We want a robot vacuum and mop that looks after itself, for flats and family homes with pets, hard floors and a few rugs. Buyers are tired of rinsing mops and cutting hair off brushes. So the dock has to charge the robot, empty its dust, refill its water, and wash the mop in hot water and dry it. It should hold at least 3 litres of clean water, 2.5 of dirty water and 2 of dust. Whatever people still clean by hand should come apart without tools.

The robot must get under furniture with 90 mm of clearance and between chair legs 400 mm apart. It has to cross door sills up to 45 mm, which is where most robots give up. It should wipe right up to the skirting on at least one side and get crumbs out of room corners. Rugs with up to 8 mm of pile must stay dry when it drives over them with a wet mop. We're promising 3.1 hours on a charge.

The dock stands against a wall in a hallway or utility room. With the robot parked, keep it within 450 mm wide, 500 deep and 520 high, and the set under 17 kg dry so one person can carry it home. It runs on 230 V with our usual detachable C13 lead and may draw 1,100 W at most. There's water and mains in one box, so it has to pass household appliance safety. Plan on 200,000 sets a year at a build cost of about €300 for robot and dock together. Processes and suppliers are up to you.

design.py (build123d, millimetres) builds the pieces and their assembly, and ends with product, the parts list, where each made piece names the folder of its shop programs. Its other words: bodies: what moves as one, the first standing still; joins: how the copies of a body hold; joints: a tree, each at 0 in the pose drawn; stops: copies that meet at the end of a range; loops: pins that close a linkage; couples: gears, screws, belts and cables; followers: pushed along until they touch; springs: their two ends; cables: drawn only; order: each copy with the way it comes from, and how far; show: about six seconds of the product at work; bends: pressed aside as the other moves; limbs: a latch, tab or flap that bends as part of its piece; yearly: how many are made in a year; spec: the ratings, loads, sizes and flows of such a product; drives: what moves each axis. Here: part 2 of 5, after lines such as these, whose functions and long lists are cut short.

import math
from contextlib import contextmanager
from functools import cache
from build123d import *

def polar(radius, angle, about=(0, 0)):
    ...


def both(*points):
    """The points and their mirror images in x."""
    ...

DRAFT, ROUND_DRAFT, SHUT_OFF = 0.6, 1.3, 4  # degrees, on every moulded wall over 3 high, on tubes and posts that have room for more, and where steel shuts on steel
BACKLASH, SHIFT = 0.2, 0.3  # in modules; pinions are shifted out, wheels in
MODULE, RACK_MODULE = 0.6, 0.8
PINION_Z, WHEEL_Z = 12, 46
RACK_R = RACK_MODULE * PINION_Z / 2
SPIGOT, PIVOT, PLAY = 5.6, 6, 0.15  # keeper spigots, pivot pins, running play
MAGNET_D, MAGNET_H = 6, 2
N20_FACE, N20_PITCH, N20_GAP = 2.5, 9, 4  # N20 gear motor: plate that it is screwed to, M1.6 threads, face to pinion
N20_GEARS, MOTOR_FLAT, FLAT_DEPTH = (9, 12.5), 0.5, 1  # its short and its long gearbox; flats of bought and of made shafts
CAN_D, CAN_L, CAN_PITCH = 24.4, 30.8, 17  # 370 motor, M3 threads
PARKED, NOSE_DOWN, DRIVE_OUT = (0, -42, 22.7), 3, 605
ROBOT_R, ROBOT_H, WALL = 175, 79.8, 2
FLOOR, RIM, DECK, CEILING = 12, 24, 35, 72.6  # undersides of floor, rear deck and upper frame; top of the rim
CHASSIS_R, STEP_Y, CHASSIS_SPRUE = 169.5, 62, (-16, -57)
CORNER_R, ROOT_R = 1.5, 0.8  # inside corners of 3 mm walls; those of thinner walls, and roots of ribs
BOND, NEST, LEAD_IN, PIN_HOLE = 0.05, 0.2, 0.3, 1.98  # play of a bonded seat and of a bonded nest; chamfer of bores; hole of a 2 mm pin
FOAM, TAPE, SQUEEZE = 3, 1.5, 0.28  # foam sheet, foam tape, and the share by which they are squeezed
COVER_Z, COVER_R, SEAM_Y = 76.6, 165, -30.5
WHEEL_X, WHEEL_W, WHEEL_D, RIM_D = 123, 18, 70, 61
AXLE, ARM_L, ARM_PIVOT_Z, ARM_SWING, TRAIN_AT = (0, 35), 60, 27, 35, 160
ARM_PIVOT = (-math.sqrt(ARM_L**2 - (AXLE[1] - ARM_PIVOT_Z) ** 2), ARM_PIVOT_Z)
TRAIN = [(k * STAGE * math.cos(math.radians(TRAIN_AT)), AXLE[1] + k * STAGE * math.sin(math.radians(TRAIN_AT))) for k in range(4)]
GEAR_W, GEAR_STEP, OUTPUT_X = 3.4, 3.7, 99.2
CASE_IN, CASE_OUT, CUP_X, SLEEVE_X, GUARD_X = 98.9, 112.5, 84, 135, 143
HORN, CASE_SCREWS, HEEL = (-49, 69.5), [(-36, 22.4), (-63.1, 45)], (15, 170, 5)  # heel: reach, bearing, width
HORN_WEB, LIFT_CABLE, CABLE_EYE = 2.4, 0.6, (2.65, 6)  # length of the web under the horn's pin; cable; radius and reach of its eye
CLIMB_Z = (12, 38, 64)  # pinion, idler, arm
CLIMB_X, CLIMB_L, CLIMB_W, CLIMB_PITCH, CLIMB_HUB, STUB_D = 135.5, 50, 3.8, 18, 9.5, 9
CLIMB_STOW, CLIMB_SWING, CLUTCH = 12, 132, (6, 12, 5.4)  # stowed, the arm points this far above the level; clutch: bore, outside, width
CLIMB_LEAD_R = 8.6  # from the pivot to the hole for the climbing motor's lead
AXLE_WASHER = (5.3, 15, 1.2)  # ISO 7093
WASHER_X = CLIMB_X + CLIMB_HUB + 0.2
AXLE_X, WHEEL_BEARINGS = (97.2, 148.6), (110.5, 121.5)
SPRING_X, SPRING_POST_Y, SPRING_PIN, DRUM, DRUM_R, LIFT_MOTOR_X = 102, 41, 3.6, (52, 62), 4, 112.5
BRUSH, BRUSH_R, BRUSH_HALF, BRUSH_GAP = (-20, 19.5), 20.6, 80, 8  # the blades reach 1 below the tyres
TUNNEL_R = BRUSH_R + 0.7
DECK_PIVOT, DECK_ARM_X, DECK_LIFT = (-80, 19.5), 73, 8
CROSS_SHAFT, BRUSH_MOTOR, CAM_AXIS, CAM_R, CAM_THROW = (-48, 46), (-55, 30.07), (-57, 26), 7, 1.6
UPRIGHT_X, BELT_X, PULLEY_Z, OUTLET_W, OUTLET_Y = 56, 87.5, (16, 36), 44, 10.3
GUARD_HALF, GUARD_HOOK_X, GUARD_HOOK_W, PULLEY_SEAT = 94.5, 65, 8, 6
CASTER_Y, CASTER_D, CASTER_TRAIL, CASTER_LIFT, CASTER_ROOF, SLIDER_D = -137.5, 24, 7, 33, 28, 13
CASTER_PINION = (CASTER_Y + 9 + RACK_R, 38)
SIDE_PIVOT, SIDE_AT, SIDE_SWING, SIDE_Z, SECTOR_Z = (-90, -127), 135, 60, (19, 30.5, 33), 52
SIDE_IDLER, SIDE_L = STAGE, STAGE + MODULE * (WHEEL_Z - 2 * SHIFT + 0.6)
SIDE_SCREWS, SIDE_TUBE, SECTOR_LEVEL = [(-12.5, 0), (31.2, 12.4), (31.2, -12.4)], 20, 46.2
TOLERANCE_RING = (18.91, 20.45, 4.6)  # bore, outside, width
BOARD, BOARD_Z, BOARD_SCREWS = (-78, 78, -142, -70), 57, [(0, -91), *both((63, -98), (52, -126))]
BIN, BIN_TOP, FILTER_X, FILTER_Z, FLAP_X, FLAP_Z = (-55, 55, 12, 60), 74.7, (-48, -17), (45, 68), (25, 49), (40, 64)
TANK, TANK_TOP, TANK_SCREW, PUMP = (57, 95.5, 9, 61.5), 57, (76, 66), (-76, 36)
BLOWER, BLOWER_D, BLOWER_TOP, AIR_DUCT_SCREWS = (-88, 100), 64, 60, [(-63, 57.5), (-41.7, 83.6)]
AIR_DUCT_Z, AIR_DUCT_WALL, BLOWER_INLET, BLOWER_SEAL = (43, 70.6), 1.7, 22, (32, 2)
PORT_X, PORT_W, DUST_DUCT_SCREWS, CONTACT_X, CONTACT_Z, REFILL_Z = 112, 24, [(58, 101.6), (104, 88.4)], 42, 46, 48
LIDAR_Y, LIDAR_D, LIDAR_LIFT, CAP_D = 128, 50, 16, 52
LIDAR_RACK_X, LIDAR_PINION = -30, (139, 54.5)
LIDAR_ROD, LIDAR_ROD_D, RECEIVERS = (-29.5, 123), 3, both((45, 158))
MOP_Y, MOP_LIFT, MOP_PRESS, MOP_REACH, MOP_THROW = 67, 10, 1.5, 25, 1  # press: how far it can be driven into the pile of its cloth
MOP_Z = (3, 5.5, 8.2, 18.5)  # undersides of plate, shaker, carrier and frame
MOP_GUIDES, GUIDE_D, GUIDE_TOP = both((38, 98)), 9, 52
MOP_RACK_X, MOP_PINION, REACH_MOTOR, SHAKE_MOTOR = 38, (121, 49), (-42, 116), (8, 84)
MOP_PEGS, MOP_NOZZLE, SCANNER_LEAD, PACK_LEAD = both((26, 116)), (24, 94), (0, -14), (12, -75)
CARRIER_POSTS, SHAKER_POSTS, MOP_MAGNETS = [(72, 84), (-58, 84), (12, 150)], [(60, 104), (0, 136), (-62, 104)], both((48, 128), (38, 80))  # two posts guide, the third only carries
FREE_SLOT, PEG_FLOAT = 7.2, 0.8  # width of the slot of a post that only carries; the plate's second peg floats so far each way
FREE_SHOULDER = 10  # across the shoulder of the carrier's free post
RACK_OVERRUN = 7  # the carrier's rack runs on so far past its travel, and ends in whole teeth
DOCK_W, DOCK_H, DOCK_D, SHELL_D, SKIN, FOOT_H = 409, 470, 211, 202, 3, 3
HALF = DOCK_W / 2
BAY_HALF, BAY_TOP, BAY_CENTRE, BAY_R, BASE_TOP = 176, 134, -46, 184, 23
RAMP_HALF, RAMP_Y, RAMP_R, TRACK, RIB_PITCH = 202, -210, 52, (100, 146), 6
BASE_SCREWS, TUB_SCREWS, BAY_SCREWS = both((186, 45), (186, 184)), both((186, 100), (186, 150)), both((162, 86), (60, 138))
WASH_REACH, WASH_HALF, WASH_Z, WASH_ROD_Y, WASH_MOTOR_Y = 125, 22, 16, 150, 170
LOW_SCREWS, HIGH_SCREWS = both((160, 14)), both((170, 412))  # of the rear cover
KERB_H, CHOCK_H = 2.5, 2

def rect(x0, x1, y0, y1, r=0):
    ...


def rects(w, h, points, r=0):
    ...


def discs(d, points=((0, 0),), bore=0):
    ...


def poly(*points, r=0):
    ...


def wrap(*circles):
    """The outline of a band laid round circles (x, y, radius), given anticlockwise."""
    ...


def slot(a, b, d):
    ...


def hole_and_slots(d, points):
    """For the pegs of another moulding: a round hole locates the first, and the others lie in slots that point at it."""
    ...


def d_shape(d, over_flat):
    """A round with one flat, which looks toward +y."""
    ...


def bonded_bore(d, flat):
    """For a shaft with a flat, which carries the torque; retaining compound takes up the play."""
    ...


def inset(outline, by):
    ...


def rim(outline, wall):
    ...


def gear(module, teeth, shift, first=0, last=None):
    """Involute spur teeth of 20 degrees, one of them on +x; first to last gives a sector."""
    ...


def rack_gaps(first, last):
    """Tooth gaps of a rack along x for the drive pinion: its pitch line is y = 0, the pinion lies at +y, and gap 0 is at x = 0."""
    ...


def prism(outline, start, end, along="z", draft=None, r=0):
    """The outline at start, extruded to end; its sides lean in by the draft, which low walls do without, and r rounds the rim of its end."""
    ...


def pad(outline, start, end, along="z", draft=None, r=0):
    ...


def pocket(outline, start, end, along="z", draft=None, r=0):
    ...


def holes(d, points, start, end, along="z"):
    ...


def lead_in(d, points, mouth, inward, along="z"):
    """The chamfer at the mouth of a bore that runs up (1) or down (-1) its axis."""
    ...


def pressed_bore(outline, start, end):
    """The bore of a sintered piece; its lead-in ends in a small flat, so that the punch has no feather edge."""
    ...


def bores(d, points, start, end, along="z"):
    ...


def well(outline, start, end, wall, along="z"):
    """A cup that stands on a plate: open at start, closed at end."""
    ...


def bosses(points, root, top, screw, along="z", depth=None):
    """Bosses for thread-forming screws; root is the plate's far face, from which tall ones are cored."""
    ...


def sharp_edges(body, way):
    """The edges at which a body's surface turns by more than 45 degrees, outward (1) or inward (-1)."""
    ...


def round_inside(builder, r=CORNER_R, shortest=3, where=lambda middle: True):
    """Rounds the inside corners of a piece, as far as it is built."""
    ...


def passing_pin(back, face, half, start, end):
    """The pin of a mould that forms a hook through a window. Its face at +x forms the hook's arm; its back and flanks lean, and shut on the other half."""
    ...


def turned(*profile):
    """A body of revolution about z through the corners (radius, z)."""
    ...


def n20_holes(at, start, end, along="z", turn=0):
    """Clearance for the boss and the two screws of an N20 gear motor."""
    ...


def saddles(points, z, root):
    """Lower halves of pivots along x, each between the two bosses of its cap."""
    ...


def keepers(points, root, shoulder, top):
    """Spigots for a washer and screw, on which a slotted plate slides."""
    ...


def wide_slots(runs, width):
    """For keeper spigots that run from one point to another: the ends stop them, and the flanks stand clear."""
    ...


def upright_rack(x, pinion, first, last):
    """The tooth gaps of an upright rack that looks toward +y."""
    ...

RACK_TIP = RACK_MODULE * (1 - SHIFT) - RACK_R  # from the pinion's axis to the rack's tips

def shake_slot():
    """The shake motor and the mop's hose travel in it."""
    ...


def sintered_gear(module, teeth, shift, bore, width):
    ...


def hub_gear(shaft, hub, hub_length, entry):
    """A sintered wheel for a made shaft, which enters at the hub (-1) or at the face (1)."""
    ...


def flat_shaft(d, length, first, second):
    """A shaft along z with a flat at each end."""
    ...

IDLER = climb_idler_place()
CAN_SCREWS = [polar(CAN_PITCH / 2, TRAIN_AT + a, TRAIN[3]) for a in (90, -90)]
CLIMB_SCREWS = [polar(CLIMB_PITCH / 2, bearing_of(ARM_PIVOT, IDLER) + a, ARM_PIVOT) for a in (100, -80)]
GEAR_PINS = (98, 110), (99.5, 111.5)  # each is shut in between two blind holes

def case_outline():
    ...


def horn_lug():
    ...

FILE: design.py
@cache
def make_left_gear_case():
    inner = CASE_OUT - WALL
    with BuildPart() as case:
        pad(case_outline() + horn_lug() + slot(ARM_PIVOT, polar(*HEEL[:2], ARM_PIVOT), HEEL[2]), inner, CASE_OUT, "x")
        pad(rim(case_outline(), 1.8), inner, CASE_IN, "x", ROUND_DRAFT)
        round_inside(case, ROOT_R)
        pocket(discs(22.9, [ARM_PIVOT]) + discs(5.8, CAN_SCREWS), inner, inner - ROOT_R, "x")  # the motor and the screws' heads reach into that corner
        pad(discs(4.8, [*CASE_SCREWS, HORN]), inner, CASE_IN, "x", ROUND_DRAFT)
        pad(slot(CASE_SCREWS[1], polar(1.2, 158, CASE_SCREWS[1]), 3.6), inner, CASE_IN, "x", ROUND_DRAFT)
        # beyond its web the horn's pin stands free for the lift cable's eye and the spring's hook, which the cover shuts in
        pad(slot(HORN, polar(3.8, 270, HORN), 2.2), inner, inner - HORN_WEB, "x", ROUND_DRAFT)
        pad(discs(4.6, [TRAIN[1]]), inner, OUTPUT_X + GEAR_STEP + GEAR_W + 0.15, "x", ROUND_DRAFT)
        pad(discs(4.6, [TRAIN[2]]), inner, OUTPUT_X + 2 * GEAR_STEP + GEAR_W + 0.15, "x")
        # bearing housing, sleeve of the climbing motor, and post of the idler
        pad(discs(15, [AXLE]), CASE_OUT, WHEEL_BEARINGS[1] + 5, "x", 1)
        pad(discs(26.4, [ARM_PIVOT]) + slot(ARM_PIVOT, IDLER, 7.4), CASE_OUT, SLEEVE_X, "x", 1)
        pad(discs(5, [IDLER]), SLEEVE_X, GUARD_X, "x", 0.5)
        pocket(discs(22.9, [ARM_PIVOT]) + slot(ARM_PIVOT, IDLER, 3.8), inner, SLEEVE_X - N20_FACE, "x", 1)
        pocket(discs(9.4, [AXLE]), inner, WHEEL_BEARINGS[1], "x", ROUND_DRAFT)
        for mouth, shoulder in ((WHEEL_BEARINGS[0], WHEEL_BEARINGS[0] + 5), (WHEEL_BEARINGS[1] + 5, WHEEL_BEARINGS[1])):
            bores(11 + BOND, [AXLE], mouth, shoulder, "x")  # 685 bearings
        pocket(discs(12.1, [ARM_PIVOT]) + discs(2.2, CLIMB_SCREWS), SLEEVE_X - 3, SLEEVE_X, "x")
        pocket(discs(6.5, [TRAIN[3]]) + discs(3.2, CAN_SCREWS), inner, CASE_OUT, "x")
        for at, (_, end) in zip(TRAIN[1:3], GEAR_PINS):
            holes(PIN_HOLE, [at], CASE_IN, end, "x")
        bores(1.7, [*CASE_SCREWS, HORN], CASE_IN, CASE_IN + 6, "x")
        holes(1.7, [IDLER], GUARD_X, GUARD_X - 6, "x")
    return case.part


@cache
def make_left_gear_cover():
    outer = CASE_IN - WALL
    with BuildPart() as cover:
        pad(case_outline() + horn_lug(), outer, CASE_IN, "x")
        pad(discs(4.6, [TRAIN[2]]), CASE_IN, OUTPUT_X + GEAR_STEP - 0.15, "x", ROUND_DRAFT)
        pad(discs(4.6, [TRAIN[1]]), CASE_IN, OUTPUT_X - 0.15, "x")
        pad(discs(25.8, [ARM_PIVOT]), outer, CUP_X, "x", ROUND_DRAFT)
        pad(discs(PIVOT, [ARM_PIVOT]), CUP_X, CUP_X - 5.5, "x", 0.8)
        pocket(discs(22.6, [ARM_PIVOT]), CASE_IN, CUP_X + 1.8, "x", ROUND_DRAFT)
        pocket(discs(2.6, [ARM_PIVOT]), CUP_X - 5.5, CUP_X - 0.5, "x", ROUND_DRAFT)
        pocket(discs(2.4, [*CASE_SCREWS, HORN]) + discs(9.4, [AXLE]), outer, CASE_IN, "x")
        for at, (end, _) in zip(TRAIN[1:3], GEAR_PINS):
            holes(2.05, [at], end - 0.15, outer + 7, "x")
        holes(3.4, [polar(CLIMB_LEAD_R, 90, ARM_PIVOT)], CUP_X, CUP_X + 2, "x")
    return cover.part


def make_right_gear_case():
    with BuildPart() as case:
        add(mirror(make_left_gear_case(), Plane.YZ, mode=Mode.PRIVATE))
    return case.part


def make_right_gear_cover():
    with BuildPart() as cover:
        add(mirror(make_left_gear_cover(), Plane.YZ, mode=Mode.PRIVATE))
    return cover.part


def make_gear_guard():
    """Covers the climbing pinion and carries the arm's outer pivot; the idler lies on +x."""
    reach = math.dist(ARM_PIVOT, IDLER)
    with BuildPart() as guard:
        pad(wrap((0, 0, 13.2), (reach, 0, 5)), 0, 2)
        pad(discs(25.6, bore=21.6) & rect(-20, 4, -20, 20), 0, SLEEVE_X - GUARD_X, draft=ROUND_DRAFT)
        pad(discs(7.8, [(reach, 0)], 5.1), 0, CLIMB_X + CLIMB_W + PLAY - GUARD_X, draft=ROUND_DRAFT)
        pad(discs(8.6), 2, 5, draft=ROUND_DRAFT)
        pad(discs(PIVOT), 5, 10.5, draft=0.8)
        pocket(discs(2.8), 10.5, 2, draft=ROUND_DRAFT)
        holes(2.4, [(reach, 0)], 0, 2)
    return guard.part


def make_climb_idler():
    return sintered_gear(RACK_MODULE, CLIMB_Z[1], -SHIFT, discs(5 + PLAY), CLIMB_W)


def make_climbing_arm():
    """Its long hub turns on the wheel's stub."""
    with BuildPart() as arm:
        pad(gear(RACK_MODULE, CLIMB_Z[2], SHIFT, 6, CLIMB_Z[2] - 6) + wrap((0, 0, 18), (CLIMB_L, 0, 7)), 0, CLIMB_W, draft=0)
        pad(discs(STUB_D + 6), CLIMB_W, CLIMB_HUB, draft=0)
        round_inside(arm, ROOT_R, 2 * CLIMB_W)
        pressed_bore(discs(STUB_D + 0.1), 0, CLIMB_HUB)
        holes(CLUTCH[0] - 0.01, [(CLIMB_L, 0)], CLIMB_W, 0)  # the roller pin's knurl bites into it
    return arm.part


def small_wheel(d, width, bore):
    with BuildPart() as wheel:
        pad(discs(d), width / 2, width)
        pad(discs(d), width / 2, 0)
        fillet(wheel.edges().filter_by(GeomType.CIRCLE).filter_by(lambda e: abs(e.center().Z - width / 2) > 1), 1)
        pocket(discs(d - 5, bore=bore + 4), width, width / 2 + 1)
        pocket(discs(d - 5, bore=bore + 4), 0, width / 2 - 1)
        bores(bore, [(0, 0)], 0, width)
    return wheel.part


def make_climb_roller():
    """A tyre on a one-way clutch: it rolls forward as the arm jacks the robot up, and grips as the arm sweeps back and levers it onto the step."""
    with BuildPart() as roller:
        pad(discs(20), 3, 6)
        pad(discs(20), 3, 0)
        fillet(roller.edges().filter_by(GeomType.CIRCLE).filter_by(lambda e: abs(e.center().Z - 3) > 1), 1)
        bores(CLUTCH[1] - 0.4, [(0, 0)], 0, 6)
    return roller.part


def make_wheel():
    """z = 0 is the inner edge of the rim."""
    web, hub = WHEEL_W - 4, WHEEL_BEARINGS[1] + 5 - (WHEEL_X - WHEEL_W / 2)
    journal, end = (x - (WHEEL_X - WHEEL_W / 2) for x in (CLIMB_X - 0.15, WASHER_X))
    with BuildPart() as wheel:
        pad(discs(RIM_D), web, WHEEL_W, draft=1)
        pocket(discs(RIM_D - 4.4), WHEEL_W, web + WALL)
        pad(discs(RIM_D, bore=RIM_D - 4.8), web, 0, draft=1)
        round_inside(wheel, ROOT_R)
        pad(discs(6.8), web, hub)
        pad(discs(STUB_D + 2.4), web + WALL, journal)
        pad(Sketch() + [Rot(0, 0, a) * rect(-29, 29, -0.7, 0.7) for a in (0, 60, 120)], web + WALL, WHEEL_W - 0.2)
        pad(discs(STUB_D), journal, end)
        pocket(d_shape(AXLE_D - 0.03, AXLE_D - FLAT_DEPTH - 0.03), hub, hub + 7.5, draft=0)
        pocket(discs(AXLE_D + 0.8), end, hub + 7.5, draft=ROUND_DRAFT)
    return wheel.part


def make_tyre():
    lugs, bore = 24, RIM_D / 2 - 0.75  # it is stretched over the rim
    with BuildPart() as tyre:
        add(turned((bore - 0.2, 0), (WHEEL_D / 2, 0), (WHEEL_D / 2, WHEEL_W), (bore, WHEEL_W)))
        for start, end, turn in ((0, WHEEL_W / 2 - 1, 0), (WHEEL_W, WHEEL_W / 2 + 1, 180 / lugs)):
            pocket(Sketch() + [Rot(0, 0, turn + 360 * k / lugs) * rect(WHEEL_D / 2 - 2, WHEEL_D, -1.8, 1.8) for k in range(lugs)], start, end, draft=0)
    return tyre.part


AXLE_D, AXLE_L = 5, AXLE_X[1] - AXLE_X[0]
AXLE_FLATS = (OUTPUT_X + GEAR_W - AXLE_X[0], AXLE_X[1] - WHEEL_BEARINGS[1] - 5)
AXLE_GROOVE = (4, WASHER_X + AXLE_WASHER[2] + 0.05 - AXLE_X[0], 0.75)  # DIN 6799 4: root, place, width


def make_axle():
    root, place, width = AXLE_GROOVE
    with BuildPart() as axle:
        add(flat_shaft(AXLE_D, AXLE_L, *AXLE_FLATS))
        pocket(discs(AXLE_D + 2, bore=root), place, place + width)
    return axle.part


def make_lift_drum():
    with BuildPart() as drum:
        add(turned((0, 0), (6, 0), (6, 1.2), (DRUM_R - 0.3, 1.4), (DRUM_R - 0.3, 4.6), (6, 4.8), (6, 6), (0, 6)))
        pocket(bonded_bore(3, MOTOR_FLAT), 0, 6, draft=0)
        lead_in(3 + BOND, [(0, 0)], 0, 1)
        pocket(rect(DRUM_R - 0.3, 7, -0.5, 0.5), 4.5, 6)  # slit for the cable's nipple
    return drum.part


WHEEL_SPRING_L = SPRING_POST_Y - SPRING_PIN / 2 - HORN[0] - 2.4
WHEEL_SPRING, BUMPER_COIL = (5.6, 0.7, WHEEL_SPRING_L), (5, 0.4, 12)  # diameter, wire, fitted length


def coil(d, wire, length):
    with BuildPart() as spring:
        pad(discs(d, bore=d - 2 * wire), 0, length, draft=0)
    return spring.part


def make_wheel_spring():
    return coil(*WHEEL_SPRING)


def make_bumper_spring():
    return coil(*BUMPER_COIL)


# ------------------------------------------------------------------ caster
FORK_TOP, STEM_TOP, SLIDER_KEY = 27, 39, 5.6


def make_caster_slider():
    top = CEILING - 0.1
    key = rect(-SLIDER_KEY / 2, SLIDER_KEY / 2, 0, CASTER_PINION[0] - CASTER_Y + RACK_TIP)
    with BuildPart() as slider:
        pad(discs(SLIDER_D - 0.3), top - 3, FORK_TOP + 0.15, draft=0.5)
        pad(discs(SLIDER_D - 0.3) + key + rect(-2, 2, -9, 0), top - 3, top, draft=ROUND_DRAFT)
        add(prism(rects(SLIDER_KEY - 0.1, 12, [(0, 6)]), top - 3, CASTER_ROOF + 1, draft=0.5) & prism(key, top, 0, draft=0))
        add(Pos(0, -CASTER_Y) * upright_rack(0, CASTER_PINION, -2, 14), mode=Mode.SUBTRACT)
        pocket(discs(9.4), top, STEM_TOP - 0.15, draft=0.9)
        bores(SPIGOT + PLAY, [(0, 0)], FORK_TOP + 0.15, STEM_TOP)
    return slider.part


def fork_eye():
    return prism(discs(PIN_HOLE, [(CASTER_TRAIL, CASTER_D / 2)]), -9.6, 40, "x", 0)


def make_caster_fork():
    with BuildPart() as fork:
        pad(rect(-9.6, 9.6, -7, CASTER_TRAIL + 4.5), FORK_TOP - WALL, FORK_TOP)
        pad(rects(2.3, 12.5, both((8.35, CASTER_TRAIL - 4.75 + 2.8))), FORK_TOP - WALL, CASTER_D / 2 - 3.5, draft=0.8)
        pad(discs(SPIGOT), FORK_TOP, STEM_TOP, draft=0.8)
        holes(2.3, [(0, 0)], STEM_TOP, STEM_TOP - 8)
        add(fork_eye(), mode=Mode.SUBTRACT)
    return fork.part


def make_caster_wheel():
    return small_wheel(CASTER_D, 14.2, 2.25)


# ------------------------------------------------------------------ main brush
BRUSH_SCREWS = [polar(CAN_PITCH / 2, a, BRUSH_MOTOR) for a in (0, 180)]
GUARD_Z = 3


def deck_cores(side):
    """Bearing seat, bush seat and motor holes of one end of the brush deck."""
    motor = discs(6.5, [BRUSH_MOTOR]) + discs(3.2, BRUSH_SCREWS) if side > 0 else n20_holes(CAM_AXIS, 0, 0)[0]
    spot_face = (discs(23.4, [BRUSH_MOTOR]) if side > 0 else discs(13.4, [CAM_AXIS])) & rect(-99, 0, BRUSH[1] + 4.2, 99)
    seats = [(spot_face, UPRIGHT_X - 0.2 + N20_FACE), (discs(6.6, [BRUSH]), BRUSH_HALF - 1), (discs(9 + BOND, [BRUSH]), BRUSH_HALF + WALL), (discs(7 + BOND, [CROSS_SHAFT]) + motor, UPRIGHT_X - 1)]
    return [prism(outline, side * x, side * (62 if outline is spot_face else 125), "x", 0) for outline, x in seats]


def guard_hooks():
    """Places on the deck's front and rear wall; y points away from the wall."""
    return [Pos(side * GUARD_HOOK_X, BRUSH[0]) * Rot(0, 0, turn) * Pos(0, TUNNEL_R + WALL) for side in (1, -1) for turn in (0, 180)]


def guard_windows():
    """The room under each hook's barb."""
    return [place * Rot(0, 0, 90) * passing_pin(-0.9, 1.6, GUARD_HOOK_W / 2 + 0.3, GUARD_Z, BRUSH[1] + 0.6) for place in guard_hooks()]


def make_brush_deck():
    y, z = BRUSH
    tunnel, end = TUNNEL_R, BRUSH_HALF + WALL + 0.2
    with BuildPart() as deck:
        plan = rect(-end, end, y - tunnel - WALL, y + tunnel + WALL)
        add(prism(plan, z, 50) & prism(discs(2 * (tunnel + WALL), [BRUSH]), -90, 90, "x", 0))
        outlet = rect(-OUTLET_W / 2 - WALL, OUTLET_W / 2 + WALL, y, OUTLET_Y)
        pad(outlet, z, 38)
        pad(plan + outlet, z, GUARD_Z + WALL)
        for place in guard_hooks():
            add(place * prism(poly((-1, z), (1.2, z), (1.2, z - 0.8), (-1, z - 3.8)), -GUARD_HOOK_W / 2, GUARD_HOOK_W / 2, "x", 0))
        for side in (1, -1):
            pad(discs(13, [BRUSH]), side * BRUSH_HALF, side * (BRUSH_HALF + 10), "x", 0)
            pad(discs(PIVOT, [(DECK_PIVOT[0] - 1, z)]), side * DECK_ARM_X, side * (DECK_ARM_X + 7), "x", 0)
            arm = rect(side * (DECK_ARM_X - 1.5), side * (DECK_ARM_X + 1.5), DECK_PIVOT[0] - 6, y - tunnel)
            upright = rect(side * (UPRIGHT_X - 0.2), side * (UPRIGHT_X + N20_FACE + 0.1), -66.5, y - 8)
            pad(arm + upright, z, z - 3)
            pad(arm, z, z + 4)
            add(prism(upright, z, 52, draft=0.5) & prism(poly((-67, z), (-67, 38), (-53, 52), (-43, 52), (-27, 38), (-27, z)), -90, 90, "x", 0))
        room = rect(-BRUSH_HALF - 0.3, BRUSH_HALF + 0.3, y - tunnel - 0.15, y + tunnel + 0.15)
        add(prism(room, GUARD_Z, 50) & prism(discs(2 * tunnel, [BRUSH]) + rect(y - 25, y + 25, 0, z), -90, 90, "x", 0), mode=Mode.SUBTRACT)
        pocket(rect(-OUTLET_W / 2 - 0.2, OUTLET_W / 2 + 0.2, y, OUTLET_Y + 2), GUARD_Z, 36)
        add(deck_cores(1) + deck_cores(-1), mode=Mode.SUBTRACT)
    return deck.part


def make_brush_guard():
    """Four hooks snap over the deck's lugs; it is pulled off by its ends, which shield the belts."""
    y, z = BRUSH
    top, wall, half = GUARD_Z + WALL, TUNNEL_R + WALL, GUARD_HOOK_W / 2
    with BuildPart() as guard:
        pad(rect(-GUARD_HALF, GUARD_HALF, y - wall - 3.2, y + wall + 3.2) + rect(-24, 24, y, OUTLET_Y), GUARD_Z, top)
        chamfer(guard.edges().group_by(Axis.Y)[0].sort_by(Axis.Z)[0], 1.2)  # it rides up over a rug's edge
        for place in guard_hooks():
            add(place * prism(rect(-half - 1, half + 1, 1.25, 3.2), top, z + 3.4, draft=0.5))
        add(guard_windows(), mode=Mode.SUBTRACT)
        for place in guard_hooks():
            add(place * prism(poly((1.5, z - 0.15), (0.5, z + 0.6), (0.5, z + 1), (1.5, z + 3), (2, z + 3), (2, z - 0.15)), 0.9 - half, half - 0.9, "x", 0))
        add(prism(rect(-21.8, 21.8, -4, OUTLET_Y - 0.1), top, z) & prism(poly((-3, top), (OUTLET_Y, top), (OUTLET_Y, z)), -30, 30, "x", 0))
        add(prism(rect(-20, 20, -4, OUTLET_Y - 1.9), GUARD_Z, z) & prism(poly((-2.2, GUARD_Z), (OUTLET_Y, GUARD_Z), (OUTLET_Y, z - 2.8)), -30, 30, "x", 0), mode=Mode.SUBTRACT)
        for side in (1, -1):
            pocket(rect(side * 2.5, side * (BRUSH_HALF - 0.5), y - 15.2, y + 15.2, 1), GUARD_Z, top)
    return guard.part


OUTLET_SEAL = (-25, 25, 16, 39, 2), (-22, 22, 19.5, 36, 1)


def foam_frame(outside, inside):
    with BuildPart() as seal:
        pad(rect(*outside) - rect(*inside), 0, FOAM, draft=0)
    return seal.part


def make_outlet_seal():
    return foam_frame(*OUTLET_SEAL)


ROLLER_L, CORE_D, BLADE_TWIST, ROLLER_HUB = BRUSH_HALF - 1 - BRUSH_GAP / 2, 22, 40, BRUSH_GAP - 0.4


def make_roller_core():
    """z = 0 is the driven, outer end. A magnet and the thrust of the blades keep it on its shaft; for cleaning it is drawn off into the gap."""
    with BuildPart() as core:
        pad(discs(CORE_D), 0, 2)
        add(turned((CORE_D / 2 - 3, 2), (CORE_D / 2, 2), (CORE_D / 2 - 0.7, ROLLER_L), (CORE_D / 2 - 2, ROLLER_L)))
        pad(discs(9.4), 2, ROLLER_HUB + MAGNET_H, draft=ROUND_DRAFT)
        holes(MAGNET_D + BOND, [(0, 0)], ROLLER_HUB, ROLLER_HUB + MAGNET_H)
        pocket(d_shape(3.97, 3.97 - FLAT_DEPTH), 0, ROLLER_HUB, draft=0)
        lead_in(3.97, [(0, 0)], 0, 1)
    return core.part


def roller_sleeve(hand):
    """Silicone, with five spiral blades that lead hair to the gap."""
    blades = Sketch() + [Rot(0, 0, 72 * k) * poly((11.5, -1), (BRUSH_R - 0.1, -0.5), (BRUSH_R - 0.1, 0.5), (11.5, 1)) for k in range(5)]
    with BuildPart() as sleeve:
        add(Solid.extrude_linear_with_rotation((blades + discs(CORE_D + 3.4)).face(), (0, 0, 0), (0, 0, ROLLER_L), hand * BLADE_TWIST))
        add(turned((0, 0), (CORE_D / 2 - 0.3, 0), (CORE_D / 2 - 1, ROLLER_L), (0, ROLLER_L)), mode=Mode.SUBTRACT)
    return sleeve.part


def make_left_roller():
    return roller_sleeve(1)


def make_right_roller():
    return roller_sleeve(-1)


ROLLER_SHAFT, CROSS_SHAFT_SIZE = (4, ROLLER_HUB + BELT_X + 9.9 - BRUSH_HALF, ROLLER_HUB, PULLEY_SEAT), (4, 2 * (BELT_X + 6.5), 35.2, 8)  # diameter, length, flats


def make_roller_shaft():
    return flat_shaft(*ROLLER_SHAFT)


def make_cross_shaft():
    return flat_shaft(*CROSS_SHAFT_SIZE)


def make_brush_gear():
    return hub_gear(4, 8, 2.4, -1)


def pulley_r(teeth):
    return teeth / math.pi - 0.254  # GT2


def pulley_teeth(teeth):
    return discs(2 * pulley_r(teeth)) - discs(1.2, [polar(pulley_r(teeth) - 0.15, 360 * (k + 0.5) / teeth) for k in range(teeth)])


def make_small_pulley():
    with BuildPart() as pulley:
        pad(pulley_teeth(PULLEY_Z[0]), 0, 6.8, draft=0)
        pad(discs(13), 0, -1.5)
        pressed_bore(bonded_bore(4, FLAT_DEPTH), -1.5, 6.8)
    return pulley.part


def make_roller_pulley():
    with BuildPart() as pulley:
        pad(pulley_teeth(PULLEY_Z[1]), 0, 7, draft=0)
        pad(discs(24.6), 7, 9)
        pocket(discs(16), 0, 9 - PULLEY_SEAT)
        pressed_bore(bonded_bore(4, FLAT_DEPTH), 9 - PULLEY_SEAT, 9)
    return pulley.part


def make_brush_cam():
    with BuildPart() as cam:
        pad(discs(2 * CAM_R, [(CAM_THROW, 0)]), 0, 5, draft=0)
        pressed_bore(bonded_bore(3, MOTOR_FLAT), 0, 5)
    return cam.part


# ------------------------------------------------------------------ side arm: the pivot is the origin, the brush lies on +x
def side_outline():
    return discs(35) + slot((SIDE_IDLER, 0), (SIDE_L, 0), 33)

def make_side_arm():
    foot, seam, _ = SIDE_Z
    with BuildPart() as arm:
        pad(side_outline(), seam, foot, draft=ROUND_DRAFT)
        fillet(arm.edges().group_by(Axis.Z)[0], 2.2)
        pad(inset(side_outline(), -0.4), seam, seam - 5.5, draft=ROUND_DRAFT)  # belt
        pocket(inset(side_outline(), 1.8), seam, foot + WALL, r=ROOT_R)
        pad(discs(6.6, SIDE_SCREWS) & inset(side_outline(), 0.6), foot + WALL, foot + 6.3)
        pad(discs(5, [(SIDE_IDLER, 0)]) + discs(12, [(SIDE_L, 0)]), foot + WALL, 22.85)
        pocket(discs(2.4, SIDE_SCREWS) + discs(7 + PLAY, [(SIDE_L, 0)]), foot, seam, draft=0)
        holes(PIN_HOLE, [(SIDE_IDLER, 0)], foot + 1.5, seam)
        lead_in(7 + PLAY, [(SIDE_L, 0)], 22.85, -1)
        pocket(discs(4.6, SIDE_SCREWS), foot, foot + 4)
    return arm.part


def make_side_arm_cover():
    foot, seam, top = SIDE_Z
    with BuildPart() as cover:
        pad(side_outline(), seam, top)
        fillet(cover.edges().group_by(Axis.Z)[-1], 1.2)
        pad(discs(SIDE_TUBE + 4), top, DECK - 0.15)
        pad(discs(SIDE_TUBE), DECK - 0.15, SECTOR_LEVEL, draft=0.5)
        pad(discs(SIDE_TUBE - 1), SECTOR_LEVEL, SECTOR_LEVEL + 7, draft=0.9)
        pocket(discs(16.7) & rect(-9, 9, -7, 7), SECTOR_LEVEL + 7, top, draft=ROUND_DRAFT)
        pad(discs(4.6, SIDE_SCREWS), seam, foot + 6.3, draft=ROUND_DRAFT)
        pad(discs(5, [(SIDE_IDLER, 0)]) + discs(8, [(SIDE_L, 0)]), seam, 26.55, draft=ROUND_DRAFT)
        pocket(*n20_holes((0, 0), seam, top))
        pocket(discs(1.8, SIDE_SCREWS), foot + 6.3, top - 1, draft=1)
        pocket(discs(2.2, [(SIDE_IDLER, 0)]), 26.55, seam + 0.8, draft=0.9)
        pocket(discs(4.3, [(SIDE_L, 0)]), 26.55, seam + 0.8, draft=ROUND_DRAFT)
    return cover.part


def make_side_idler():
    with BuildPart() as idler:
        pad(gear(MODULE, WHEEL_Z, -SHIFT), 0, GEAR_W, draft=0)
        pocket(discs(21, bore=10), GEAR_W, GEAR_W - 1.2)
        bores(2 + PLAY, [(0, 0)], 0, GEAR_W)
    return idler.part


def make_side_spindle():
    with BuildPart() as spindle:
        pad(gear(MODULE, WHEEL_Z, SHIFT), 0, GEAR_W, draft=0)
        pad(discs(4), GEAR_W, 7.6, draft=0)
        pad(discs(7), 0, -4.6, draft=0.8)
        pad(rects(4.6, 4.6, [(0, 0)], 0.6), -4.6, -8.6, draft=0.8)
        pocket(discs(21, bore=6), GEAR_W, GEAR_W - 1.2)
        holes(PIN_HOLE, [(0, 0)], -8.6, -1.6)
        pocket(discs(2), 7.6, -0.4, draft=ROUND_DRAFT)
    return spindle.part


def make_arm_sector():
    with BuildPart() as sector:
        pad(gear(RACK_MODULE, SECTOR_Z, -SHIFT, -11, 2) + discs(25), 0, 5, draft=0)
        pocket(discs(36, bore=25), 5, 2.6)
        pocket(discs(TOLERANCE_RING[1] - 0.01), 0, 5, draft=0.5)
    return sector.part


def brush_cone(lift=0):
    """The cone on which the legs of the side brush lie; their tips reach 1 below the tyres."""
    return turned((0, -10), (90, -10), (90, -2 + lift), (40, 2 + lift), (13, 8 + lift), (0, 8 + lift))


def brush_legs():
    with BuildSketch(mode=Mode.PRIVATE) as leg:
        with BuildLine():
            Spline((2, -13), (-12, -16.5), (-28, -14), (-52, -6.4), (-77, 6))
            Line((-77, 6), (-73, 12.6))
            Spline((-73, 12.6), (-50, -2), (-27.5, -9.6), (-12, -11), (-2, -7))
            Line((-2, -7), (2, -13))
        make_face()
    return leg.sketch + Rot(0, 0, 160) * leg.sketch


def make_side_brush():
    with BuildPart() as brush:
        add((prism(brush_legs(), -3, 12, draft=0) & brush_cone(2)) - brush_cone())
        add(turned((0, 8), (13.8, 8), (13.8, 10.5), (12, 15.5), (7, 18.4), (0, 18.4)))
        add(turned((0, 7), (11.5, 7), (11.3, 11), (9.8, 13), (0, 13)), mode=Mode.SUBTRACT)
        pocket(rects(4.65, 4.65, [(0, 0)], 0.6), 18.4, 14.4, draft=0)
        holes(3 + PLAY, [(0, 0)], 12, 15)  # stretches over the head of the stud
    return brush.part


# ------------------------------------------------------------------ mop
CLOTH_R, MOP_CORNER, CRANK = 173, 8, (8, 16, 5)  # 688 bearing


def mop_outline(radius):
    with BuildSketch(mode=Mode.PRIVATE) as s:
        add(discs(2 * radius) & rect(-200, 200, MOP_Y, 200))
        fillet(s.vertices(), MOP_CORNER)
    return s.sketch


def make_mop_cloth():
    with BuildPart() as cloth:
        pad(mop_outline(CLOTH_R), 0, MOP_Z[0])
    return cloth.part


def make_mop_plate():
    with BuildPart() as plate:
        pad(mop_outline(169) - discs(MAGNET_D + BOND, MOP_MAGNETS) - discs(8, [MOP_NOZZLE]), MOP_Z[0], MOP_Z[1])
        pad(discs(8, MOP_PEGS), MOP_Z[1], MOP_Z[2] - 0.4)  # the shaker drives it by these
        holes(4, MOP_PEGS, MOP_Z[0], MOP_Z[1] + 0.8)
    return plate.part


SHAKER_KEEP, CARRIER_KEEP = MOP_Z[2] + 2 * WALL + 0.15, MOP_Z[3] + N20_FACE + 0.1


def mop_slots(runs):
    """Two guide their posts; the third leaves room for shrinkage, and for the nylon to swell."""
    return wide_slots(runs[2:], FREE_SLOT) + [slot(a, b, SPIGOT + PLAY) for a, b in runs[:2]]


def make_mop_shaker():
    """It shakes fore and aft, across the reach, so that the flanks of the frame's slots take its force and the rack takes none."""
    foot, top = MOP_Z[1], MOP_Z[2] - 0.2
    with BuildPart() as shaker:
        pad(rect(-72, 70, MOP_Y + 2, 146, 8), foot, top)
        pad(rects(CRANK[1] + 2 * MOP_THROW + 4, CRANK[1] + 3.6, [SHAKE_MOTOR], 7), top, top + 3)
        keepers(SHAKER_POSTS, top, top, SHAKER_KEEP)
        pocket(rects(CRANK[1] + 2 * MOP_THROW + 0.4, CRANK[1] + PLAY, [SHAKE_MOTOR], 5.2) + discs(8, [MOP_NOZZLE]), foot, top + 3, draft=0)
        bores(MAGNET_D + BOND, MOP_MAGNETS, top, foot)
        bores(8 + PLAY, MOP_PEGS[:1], foot, top)
        ends = [polar(PEG_FLOAT, a, MOP_PEGS[1]) for a in (0, 180)]
        pocket(slot(*ends, 8 + PLAY), foot, top)
        pocket(slot(*ends, 8 + PLAY + 2 * LEAD_IN), foot, foot + LEAD_IN, draft=45)
        holes(2.3, SHAKER_POSTS, foot, SHAKER_KEEP)
    return shaker.part


SHAKE_FACE = 17
SHAKE_SCREWS = [polar(CAN_PITCH / 2, a, SHAKE_MOTOR) for a in (0, 180)]


def make_mop_carrier():
    foot, top = MOP_Z[2], MOP_Z[2] + WALL
    x, y = REACH_MOTOR
    with BuildPart() as carrier:
        pad(mop_outline(168), foot, top)
        pad(discs(30.4, [SHAKE_MOTOR]), top, SHAKE_FACE)
        pocket(discs(26.6, [SHAKE_MOTOR]), foot, SHAKE_FACE - WALL)
        keepers(CARRIER_POSTS, top, MOP_Z[3] - 0.1, CARRIER_KEEP)
        pad(rects(1.4, FREE_SHOULDER, CARRIER_POSTS[2:]), MOP_Z[3] - 0.1, top, draft=-DRAFT)
        rack = rect(x - RACK_OVERRUN, x + MOP_REACH + RACK_OVERRUN, y - RACK_TIP, y - RACK_TIP + 4) - Pos(x, y + RACK_R) * Rot(0, 0, 180) * rack_gaps(-12, 2)
        pad(rack, top, MOP_Z[3] - 2, draft=0)
        pad(discs(5.6, [MOP_NOZZLE]), top, top + 3)  # socket of the hose
        slots = mop_slots([((px, py - MOP_THROW - 0.2), (px, py + MOP_THROW + 0.2)) for px, py in SHAKER_POSTS])
        pad(inset(slots, -1.8), top, top + WALL)
        pocket(slots, foot, top + WALL, draft=0)
        pocket(discs(6.6, [SHAKE_MOTOR]) + discs(3.2, SHAKE_SCREWS) + discs(2.8, [MOP_NOZZLE]), foot, SHAKE_FACE, draft=0)
        holes(2.3, CARRIER_POSTS, MOP_Z[3] + 3, top + 2)
    return carrier.part


def mop_rack_teeth():
    return upright_rack(MOP_RACK_X, MOP_PINION, -6, 2)


def make_mop_frame():
    foot, top = MOP_Z[3], MOP_Z[3] + N20_FACE
    tips = MOP_PINION[0] + RACK_TIP
    with BuildPart() as frame:
        pad(poly((-92, MOP_Y + 1), (82, MOP_Y + 1), (82, 112), (28, 158), (-30, 158), (-92, 112), r=6), foot, top)
        pad(discs(GUIDE_D, MOP_GUIDES), top, GUIDE_TOP + MOP_PRESS, draft=0.5)
        add(prism(rect(MOP_RACK_X - 3, MOP_RACK_X + 3, tips - 5, tips + 2), top, MOP_PINION[1] + 6.5, draft=0.5) & prism(rect(0, 60, 100, tips), top, 60, draft=0))
        add(mop_rack_teeth(), mode=Mode.SUBTRACT)
        pocket(discs(5, MOP_GUIDES), foot, GUIDE_TOP - 8)
        holes(2.3, MOP_GUIDES, GUIDE_TOP + MOP_PRESS, GUIDE_TOP - 6.5)
        pocket(mop_slots([((x, y), (x - MOP_REACH, y)) for x, y in CARRIER_POSTS]), foot, top)
        pocket(shake_slot(), foot, top)
        pocket(*n20_holes(REACH_MOTOR, foot, top))
    return frame.part


def make_eccentric():
    with BuildPart() as eccentric:
        pad(discs(CRANK[0] - BOND, [(0, MOP_THROW)]), 0, CRANK[2], draft=0)
        pad(discs(10.4, [(0, MOP_THROW)]), CRANK[2], CRANK[2] + 1.5)
        pressed_bore(Rot(0, 0, 180) * bonded_bore(3, MOTOR_FLAT), CRANK[2] + 1.5, 0)
    return eccentric.part


# ------------------------------------------------------------------ lidar
CAGE_FLOOR, CAGE_TOP, PILLARS = 43, 62, (0, 130, 230)
SCANNER_SCREWS = both((19, 0))


def lidar_rack_teeth():
    return Pos(0, -LIDAR_Y) * upright_rack(LIDAR_RACK_X - 0.9, LIDAR_PINION, -7, 1)


def make_lidar_cage():
    foot, ring = DECK + WALL, discs(LIDAR_D, bore=LIDAR_D - 4.4)
    rod = (LIDAR_ROD[0], LIDAR_ROD[1] - LIDAR_Y)  # the bush beside the rack stays on the guide rod with its whole length
    lug = rect(LIDAR_RACK_X - 3, -LIDAR_D / 2 + 2, -0.5, LIDAR_PINION[0] - LIDAR_Y + RACK_TIP) + rect(rod[0] - 1.2, rod[0] + 1.2, rod[1] + 2, 0)
    with BuildPart() as cage:
        pad(discs(LIDAR_D - 2), CAGE_FLOOR, CAGE_FLOOR + WALL)
        pad(ring - rect(-3, 3, -LIDAR_D, 0), CAGE_FLOOR, foot, draft=ROUND_DRAFT)
        pad(ring, CAGE_FLOOR, CAGE_TOP, draft=ROUND_DRAFT)
        round_inside(cage, ROOT_R, 20)
        pad(Sketch() + [Rot(0, 0, a - 90) * rect(LIDAR_D / 2 - 2.6, LIDAR_D / 2 - 0.2, -1.5, 1.5) for a in PILLARS], CAGE_FLOOR + WALL, COVER_Z, draft=0.5)
        for end in (foot, CEILING - LIDAR_LIFT):
            pad(lug, CAGE_FLOOR, end, draft=0.5)
            pad(discs(6.8, [rod]), CAGE_FLOOR, end, draft=ROUND_DRAFT)
        add(lidar_rack_teeth(), mode=Mode.SUBTRACT)
        holes(LIDAR_ROD_D + 0.1, [rod], foot, CEILING - LIDAR_LIFT)
        pocket(discs(2.2, SCANNER_SCREWS) + discs(7, [SCANNER_LEAD]), CAGE_FLOOR, CAGE_FLOOR + WALL)
    return cage.part


def make_lidar_cap():
    with BuildPart() as cap:
        pad(discs(CAP_D), COVER_Z, COVER_Z + WALL + 0.3)
        chamfer(cap.edges().group_by(Axis.Z)[-1], 0.5)
        pad(discs(LIDAR_D - 5.3, bore=LIDAR_D - 8), COVER_Z, COVER_Z - 1.5)
    return cap.part


# ------------------------------------------------------------------ air and water
def bin_ports():
    rear = rect(*FILTER_X, *FILTER_Z, 2) + rect(FLAP_X[0] + 3, FLAP_X[1] - 3, FLAP_Z[0] + 3.2, FLAP_Z[1] - 5.5, 2)
    return prism(rect(-OUTLET_W / 2, OUTLET_W / 2, 19.5, 36, 2), BIN[2] + 3, BIN[2] - 30, "y", 0), prism(rear, BIN[3] - 3, BIN[3] + 30, "y", 0)


def tub(outline, foot, top, wall, r=0):
    """An open vessel; outline is its rim. Its floor meets the wall with the radius r inside, and one wall more outside."""
    pad(outline, top, foot, draft=0.5, r=r + wall if r else 0)
    pocket(inset(outline, wall), top, foot + wall, draft=0.5, r=r)


def tub_lid(outline, top, wall, gap=0.05):
    pad(outline, top, top + wall)
    pad(rim(inset(outline, wall + gap), 1.4), top, top - 3, draft=2)


BIN_LATCHES, BIN_LATCH = [(BIN[1], 36, 0), (BIN[0], 36, 180)], (14, 10, 0.8, 1.25)  # x, y, bearing; width, length, catch, thickness


def on_rim(latches, solid):
    return [Pos(x, y) * Rot(0, 0, turn) * solid for x, y, turn in latches]


def catches(latches, size, top):
    """Ribs down from a tub's rim, under whose ends the lid's latches hook."""
    width, length, catch, _ = size
    add(on_rim(latches, prism(rect(-1, catch, 2 - width / 2, width / 2 - 2), top, top - length, draft=0.5)))


def latch_windows(latches, size, top, wall):
    width, length, catch, _ = size
    return on_rim(latches, passing_pin(-1.6, catch + PLAY, width / 2, top + wall, top - length - 0.05))


def latched_lid(outline, top, wall, latches, size):
    """A lid with a lip for a foam gasket, and latches that carry the full tub; a finger bends each out by its tip."""
    width, length, catch, thick = size
    hook, half = top - length - 0.05, width / 2 + 3
    tub_lid(outline, top, wall, TAPE * (1 - SQUEEZE))
    add(on_rim(latches, prism(rect(-1, catch + PLAY + thick, -half, half), top, top + wall)))
    add(on_rim(latches, prism(rect(catch - 0.4, catch + PLAY + thick, -half, half), top, hook - 3.5, draft=0.5)))
    add(on_rim(latches, prism(poly((0, hook), (catch + 0.3, hook), (catch + 0.3, hook - 2.8), (0, hook - 0.6)), 1.8 - width / 2, width / 2 - 1.8, "y", 0)))
    add(latch_windows(latches, size, top, wall), mode=Mode.SUBTRACT)


def make_dust_bin():
    with BuildPart() as dust_bin:
        tub(rect(*BIN, 5), FLOOR + WALL, BIN_TOP, 1.8)
        round_inside(dust_bin, ROOT_R)
        catches(BIN_LATCHES, BIN_LATCH, BIN_TOP)
        add(bin_ports(), mode=Mode.SUBTRACT)
    return dust_bin.part


def make_bin_lid():
    with BuildPart() as lid:
        latched_lid(rect(*BIN, 5), BIN_TOP, 1.8, BIN_LATCHES, BIN_LATCH)
        well(rects(40, 12, [(18, 30)], 4), BIN_TOP + 1.8, BIN_TOP - 7, 1.8)  # finger grip
    return lid.part


FLAP, FLAP_T = (FLAP_X[0] + 1.3, FLAP_X[1] - 1.3, FLAP_Z[0] + 1.5, FLAP_Z[1] - 0.3, 1), 1
FLAP_SEAL = (FLAP_X[0] - 3, FLAP_X[1] + 3, FLAP_Z[0] - 2.8, FLAP_Z[1] + 3, 2), (*FLAP_X, *FLAP_Z, 1)


def make_emptying_flap():
    """Fixed along its top edge, it overlaps the bin's port: the robot's suction shuts it, and the dock's opens it."""
    with BuildPart() as flap:
        pad(rect(*FLAP), 0, FLAP_T)
    return flap.part


INLET_FLAP = (-OUTLET_W / 2 - 2, OUTLET_W / 2 + 2, 17.5, 41, 1)
FILTER_SEAL = (FILTER_X[0] - 3, FILTER_X[1] + 3, FILTER_Z[0] - 2.5, FILTER_Z[1] + 2.5, 2), (*FILTER_X, *FILTER_Z, 1)


def make_inlet_flap():
    """Fixed along its top edge inside the bin: the suction lifts it, and it keeps the dirt in when that stops."""
    with BuildPart() as flap:
        pad(rect(*INLET_FLAP), 0, FLAP_T)
    return flap.part


def make_filter_seal():
    return foam_frame(*FILTER_SEAL)


def make_flap_seal():
    return foam_frame(*FLAP_SEAL)


def make_blower_seal():
    with BuildPart() as seal:
        pad(discs(BLOWER_SEAL[0], bore=BLOWER_INLET + 1), 0, BLOWER_SEAL[1])
    return seal.part


AIR_DUCT_SEAT = BLOWER_TOP + 1.3  # the underside of its floor, on the blower's seal


def air_duct_outline():
    x, y = BLOWER
    return poly((FILTER_X[1] + 3, STEP_Y), (FILTER_X[1] + 3, 70), (-35, 70), (x + 7.5, y + 17.7), (x - 7, y + 17.7), (x - 17.7, y + 7), (x - 17.7, y - 8), (-76, STEP_Y))


def air_duct_mouth():
    return prism(rect(*FILTER_X, *FILTER_Z, 2), STEP_Y + 3, STEP_Y - 30, "y", 0)


def make_air_duct():
    """A tub whose floor steps up over the blower."""
    (foot, top), wall, outline = AIR_DUCT_Z, AIR_DUCT_WALL, air_duct_outline()
    with BuildPart() as duct:
        pad(outline, top, foot)
        pocket(discs(BLOWER_D + 3, [BLOWER]), foot, AIR_DUCT_SEAT, draft=ROUND_DRAFT)
        add(prism(inset(outline, wall), top, foot + wall) - prism(discs(BLOWER_D + 3 + 2 * wall, [BLOWER]), foot, AIR_DUCT_SEAT + wall, draft=ROUND_DRAFT), mode=Mode.SUBTRACT)
        round_inside(duct, ROOT_R, 0)
        pad(discs(10, AIR_DUCT_SCREWS) - inset(outline, 1) - discs(2.4, AIR_DUCT_SCREWS), top - WALL, top)
        holes(BLOWER_INLET, [BLOWER], AIR_DUCT_SEAT, top)
        add(air_duct_mouth(), mode=Mode.SUBTRACT)
    return duct.part


def make_air_duct_lid():
    with BuildPart() as lid:
        tub_lid(air_duct_outline(), AIR_DUCT_Z[1], AIR_DUCT_WALL)
    return lid.part


DUST_DUCT_Y, DUST_DUCT_R, DUST_DUCT_WALL, PORT_TAPE, PORT_TAPE_W = STEP_Y - 0.1, 170.2, 1.9, 3, 2.5


def dust_duct_outline():
    half, x = PORT_W / 2 + DUST_DUCT_WALL, sum(FLAP_X) / 2
    return poly((x - half, STEP_Y - 1), (x + half, STEP_Y - 1), (x + half, STEP_Y), (PORT_X + half, 106), (PORT_X + half, 160), (PORT_X - half, 160), (PORT_X - half, 121), (x - half, 76)) & discs(2 * DUST_DUCT_R)


def make_dust_duct():
    (near, far), (floor, roof), left, right = FLAP_X, FLAP_Z, PORT_X - PORT_W / 2, PORT_X + PORT_W / 2
    inside = poly((near, 50), (far, 50), (far, 63.2), (right, 107), (right, 170), (left, 170), (left, 120), (near, 75))
    with BuildPart() as duct:
        pad(dust_duct_outline() + discs(10, DUST_DUCT_SCREWS), roof, roof + DUST_DUCT_WALL)
        pad(dust_duct_outline(), roof, floor - 0.5, draft=0.5)
        pocket(inset(inside, -0.2), floor - 0.5, roof, draft=0.5, r=ROOT_R)
        holes(2.4, DUST_DUCT_SCREWS, roof, roof + WALL)
        pocket(rect(0, PORT_X, 0, DUST_DUCT_Y), DECK, CEILING, draft=0)  # a square face for the seal
    return duct.part


def make_dust_duct_floor():
    with BuildPart() as floor:
        pad(dust_duct_outline() - rect(0, PORT_X, 0, DUST_DUCT_Y), DECK + WALL, FLAP_Z[0] - 0.5)
    return floor.part


def make_blower_cradle():
    with BuildPart() as cradle:
        pad(discs(44.9), 0, 3)
        pocket(discs(35.2), 3, 1)
        holes(24, [(0, 0)], 0, 1)
    return cradle.part


def make_water_tank():
    with BuildPart() as tank:
        tub(rect(*TANK, 4), FLOOR + WALL, TANK_TOP, 1.5, ROOT_R)
    return tank.part


TANK_HOSES, TANK_VENT = [(66, 50), (66, 22)], (84, 36)  # the hoses are bonded in; the second reaches the floor


def make_tank_top():
    with BuildPart() as lid:
        tub_lid(rect(*TANK, 4), TANK_TOP, 1.5)
        pad(slot(TANK_SCREW, (TANK_SCREW[0], TANK[3] - 2), 7), TANK_TOP, TANK_TOP + 1.5)
        pad(discs(5.6, TANK_HOSES), TANK_TOP + 1.5, TANK_TOP + 4.5, draft=2)
        pocket(discs(2.4, [TANK_SCREW]) + discs(3, [TANK_VENT]) + discs(3 + BOND, TANK_HOSES), TANK_TOP, TANK_TOP + 5, draft=0)
    return lid.part


CONTACT, CONTACT_TAIL, CONTACT_HOLE = (10, 0.5, 5.5, 14), 4, 2.4  # width, thickness, screw to face, height


def make_charge_contact():
    width, t, reach, height = CONTACT
    with BuildPart() as contact:
        pad(poly((-CONTACT_TAIL, 0), (reach, 0), (reach, height), (reach - t, height), (reach - t, t), (-CONTACT_TAIL, t)), -width / 2, width / 2, "x", 0)
        fillet(contact.edges().filter_by(Axis.X).filter_by(lambda e: e.center().Y > reach - 0.1 and e.center().Z < 0.1), 3 * t)
        fillet(contact.edges().filter_by(Axis.X).filter_by(lambda e: abs(e.center().Y - reach + t) + abs(e.center().Z - t) < 0.01), 2 * t)
        holes(CONTACT_HOLE, [(0, 0)], 0, t)
    return contact.part


BOARD_T, BOARD_R, BOARD_HOLE, BOARD_NOTCH = 1.6, 2, 2.5, (12, CASTER_Y + 13)
SH, PH, XH = 1, 2, 2.5  # pitches of the keyed JST sockets; the blower's is a Molex Micro-Latch of the same pitch as PH


def socket_row(start, along, facing, *row):
    """Sockets (name, poles, pitch) side by side; each gets its place and the way its mouth looks."""
    placed, run = {}, 0
    for name, poles, pitch in row:
        width = poles + 3.9 if pitch == SH else pitch * (poles + 1) + 1.3
        placed[name] = (polar(run + width / 2, along, start), facing, poles, pitch)
        run += width
    return placed


SOCKETS = {
    **socket_row((-75, BOARD[3]), 0, "+y", ("right climb", 6, PH), ("pump", 2, PH), ("right lift", 6, SH), ("blower", 6, PH), ("lidar lift", 6, SH), ("mop reach", 6, SH), ("scanner", 4, SH),
                 ("shake", 2, PH), ("mop lift", 6, SH), ("battery", 5, XH), ("contacts", 2, XH), ("left lift", 6, SH), ("brush", 2, PH), ("left climb", 6, PH)),
    **socket_row((BOARD[1], -79), -90, "+x", ("left wheel", 6, PH)),
    **socket_row((BOARD[0], -79), -90, "-x", ("right wheel", 6, PH)),
    **socket_row((BOARD[1], -102.5), -90, "+x", ("left cliff", 3, SH), ("left home", 3, SH), ("speaker", 2, PH), ("left bumper", 3, SH), ("carpet", 3, SH)),
    **socket_row((BOARD[0], -102.5), -90, "-x", ("right cliff", 3, SH), ("right home", 3, SH), ("flank", 4, SH), ("right bumper", 3, SH), ("side brush", 2, PH)),
    **socket_row((17, BOARD[2]), 0, "-y", ("camera", 5, SH)),
    **socket_row((45, BOARD[2]), 0, "-y", ("caster", 6, SH), ("left front cliff", 3, SH)),
    **socket_row((-45, BOARD[2]), 180, "-y", ("swing", 6, SH), ("right front cliff", 3, SH)),
    **socket_row((-43, -139), 0, "+z", ("brush cam", 6, SH), ("right homing", 3, SH), ("deck home", 3, SH)),
    **socket_row((30, -139), 0, "+z", ("left homing", 3, SH)),
}


def make_main_board():
    half, end = BOARD_NOTCH
    with BuildPart() as board:
        pad(rect(*BOARD, BOARD_R) - rect(-half, half, BOARD[2] - 5, end, BOARD_R), 0, BOARD_T)
        holes(BOARD_HOLE, BOARD_SCREWS, 0, BOARD_T)
    return board.part


# ------------------------------------------------------------------ dock
def floor_of_robot(y):
    """The height of the plane on which the parked robot stands."""
    return PARKED[2] + (y - PARKED[1]) * math.tan(math.radians(NOSE_DOWN))


ROBOT = Pos(*PARKED) * Rot(NOSE_DOWN, 0, 0)
RAMP_STATIONS = (RAMP_Y - 2, -195, -178, -160, -141, -122, -103, -80, -55, -30, 1)
TRACK_HEIGHTS = (3.4, 7.2, 10.8, 14, 16.5, 18.2, 19.4, *(round(floor_of_robot(y), 2) for y in RAMP_STATIONS[-4:-1]), 23.4)
RAMP_ROWS = [  # x, and the heights at the stations
    (16, (3.4, 8.6, 15, 16.1, 16.9, 17.6, 18.4, 19.4, 20.6, 21.8, 23)),
    (30, (3.4, 11.6, 16.4, 17.3, 17.6, 17.8, 18.4, 19.4, 20.6, 21.8, 23)),
    (88, (3.4, 11.6, 16.4, 17.3, 17.6, 17.8, 18.4, 19.4, 20.6, 21.8, 23)),
    (TRACK[0], TRACK_HEIGHTS),
    (TRACK[1] + 2, TRACK_HEIGHTS),
    (172, (3.4, 7.2, 10.8, 13.6, 15.4, 17.6, 20, 21.4, 22.2, 22.8, 23.2)),
    (190, (3.4, 7, 9.6, 11.4, 13.8, 18.6, 22.4, 23.4, 23.2, 23.2, 23)),
    (RAMP_HALF + 1, (3.4, 6.6, 8.2, 9.4, 12.6, 20, 24.4, 24.6, 24, 23.4, 23)),
]


def ramp_body(lower=0):
    sections = []
    for x, heights in [(-x, h) for x, h in RAMP_ROWS[::-1]] + RAMP_ROWS:
        top = [(x, y, z - lower) for y, z in zip(RAMP_STATIONS, heights)]
        under = [top[-1], (x, top[-1][1], -9), (x, top[0][1], -9), top[0]]
        sections.append(Wire([Edge.make_spline(top, parameters=[y - RAMP_STATIONS[0] for y in RAMP_STATIONS]), *(Edge.make_line(a, b) for a, b in zip(under, under[1:]))]))
    return Solid.make_loft(sections, ruled=True)


RAMP_PEGS, TRAY_SENSOR_Y = both((120, -9)), 80


def make_ramp():
    with BuildSketch() as plan:
        add(rect(-RAMP_HALF, RAMP_HALF, RAMP_Y, -0.3))
        fillet(plan.vertices().group_by(Axis.Y)[0], RAMP_R)
    ribs = rects(2.2, -RAMP_Y, both(*((x, RAMP_Y / 2) for x in (15, 45, 75, 104, 141, 172)))) + rects(404, 2.2, [(0, y) for y in (-35, -70, -105, -140)])
    cells = (prism(inset(plan.sketch, SKIN) - ribs, -3, 30) & ramp_body(SKIN + 1)).solids()
    cells = [cell.fillet(ROOT_R, sharp_edges(cell, 1) - cell.edges().group_by(Axis.Z)[0]) for cell in cells]
    sockets = hole_and_slots(9, RAMP_PEGS) + rects(3, 6, [(x, y + 5) for x, y in RAMP_PEGS])
    with BuildPart() as ramp:
        add(prism(plan.sketch, 0, 30) & ramp_body())
        add(cells, mode=Mode.SUBTRACT)
        add(prism(sockets, 0, 30, draft=-DRAFT) & ramp_body(SKIN))
        # flared kerbs centre the tyres within 0.5, and a chock ahead of each keeps the robot against its couplings
        inner, y = WHEEL_X - WHEEL_W / 2 - 0.5, PARKED[1]
        kerb = [(inner, y + 14), (inner, y - 10), (inner - 6.5, y - 28), (inner - 9.5, y - 28), (inner - 3, y - 9.5), (inner - 3, y + 14)]
        chock = poly((-3.3, -1), (-11.8, CHOCK_H), (-14, CHOCK_H), (-27, -1))
        for side in (1, -1):
            add(ROBOT * prism(poly(*((side * kx, ky - y) for kx, ky in kerb)), -1.5, KERB_H, draft=5))
            add(ROBOT * prism(chock, side * (inner + 3), side * (inner + WHEEL_W - 2), "x", 0))
        # grooves of the tracks, which run out to the corners at the front
        runs = ((RAMP_Y + 5, -160, RAMP_HALF), (-157, -70, TRACK[1] - 0.5), (-25, -5, TRACK[1] - 0.5))
        grooves = Sketch() + [rects(reach - TRACK[0] - 0.5, 3.2, [((TRACK[0] + 0.5 + reach) / 2, y) for y in range(y0, y1, RIB_PITCH)]) for y0, y1, reach in runs]
        left = prism(grooves & inset(plan.sketch, 2.5), 0, 40, draft=0) - ramp_body(1.3)
        add([*left.solids(), *(groove.mirror(Plane.YZ) for groove in left.solids())], mode=Mode.SUBTRACT)
        pocket(rects(24, 16, [(x, y + 1.5) for x, y in RAMP_PEGS]), 0, FOOT_H + SKIN)
        pocket(hole_and_slots(5, RAMP_PEGS), 0, FOOT_H + SKIN + 6.3, draft=0)
        pocket(hole_and_slots(4.8, RAMP_PEGS), FOOT_H + SKIN + 6.3, BASE_TOP - SKIN, draft=ROUND_DRAFT)
    return ramp.part


WASH_SADDLES = both((WASH_REACH + WASH_HALF + 2.5, WASH_ROD_Y))
WASH_RACK_SCREWS = [(x, WASH_MOTOR_Y + 16) for x in (-110, 0, 110)]
DOCK_FEET, TROUGH, STRAINER_X, DRAIN = both((170, 22), (160, 188)), (-174, 174, 20, 139), 150, (161, 114)
STRAINER_T, TRAY_WALL, TRAY_TOP = 1.8, 2.4, 14.2


def low_screw_cores():
    return prism(discs(2.3, LOW_SCREWS), SHELL_D - 8.5, SHELL_D + 30, "y", 0)


def make_dock_base():
    top, edge = FOOT_H + SKIN, HALF - SKIN - 0.1
    plan = rect(-edge, edge, 0, SHELL_D, 1)
    with BuildPart() as base:
        pad(plan + rects(22, 16, [(x, y + 2) for x, y in RAMP_PEGS], 2), FOOT_H, top)
        pad(rim(plan, 2.6), top, BASE_TOP)
        add(prism(rect(-edge + 1, edge - 1, 1, 17), top, BASE_TOP))
        pocket(rect(-edge + SKIN, edge - SKIN, SKIN, 14.2), FOOT_H, BASE_TOP - SKIN)
        round_inside(base, where=lambda middle: middle.Y > 2)
        pad(discs(4.8, RAMP_PEGS), top, top + 6, draft=ROUND_DRAFT)  # the ramp is hooked over these
        # wash trough, and the rod, rack and shell above it
        pad(rim(rect(*TROUGH, 14), 2.4), top, 11)
        round_inside(base, ROOT_R, where=lambda middle: middle.Y > 2)
        pocket(rects(2, 25, [(TROUGH[1] + 1, TRAY_SENSOR_Y)]), top, top + ROOT_R)  # the level sensor stands in this corner
        saddles(WASH_SADDLES, WASH_Z, FOOT_H)
        pad(rects(2.4, 12, [(math.copysign(abs(x) + 3.9, x), y) for x, y in WASH_SADDLES]), top, WASH_Z + 3)
        bosses(BASE_SCREWS, FOOT_H, 14, 2.9)
        bosses(WASH_RACK_SCREWS, FOOT_H, top + 4, 2.2)
        pad(rects(5.8, 9, [(x, SHELL_D - 5.5) for x, z in LOW_SCREWS]), top, LOW_SCREWS[0][1] + 3)
        add(low_screw_cores(), mode=Mode.SUBTRACT)
    return base.part
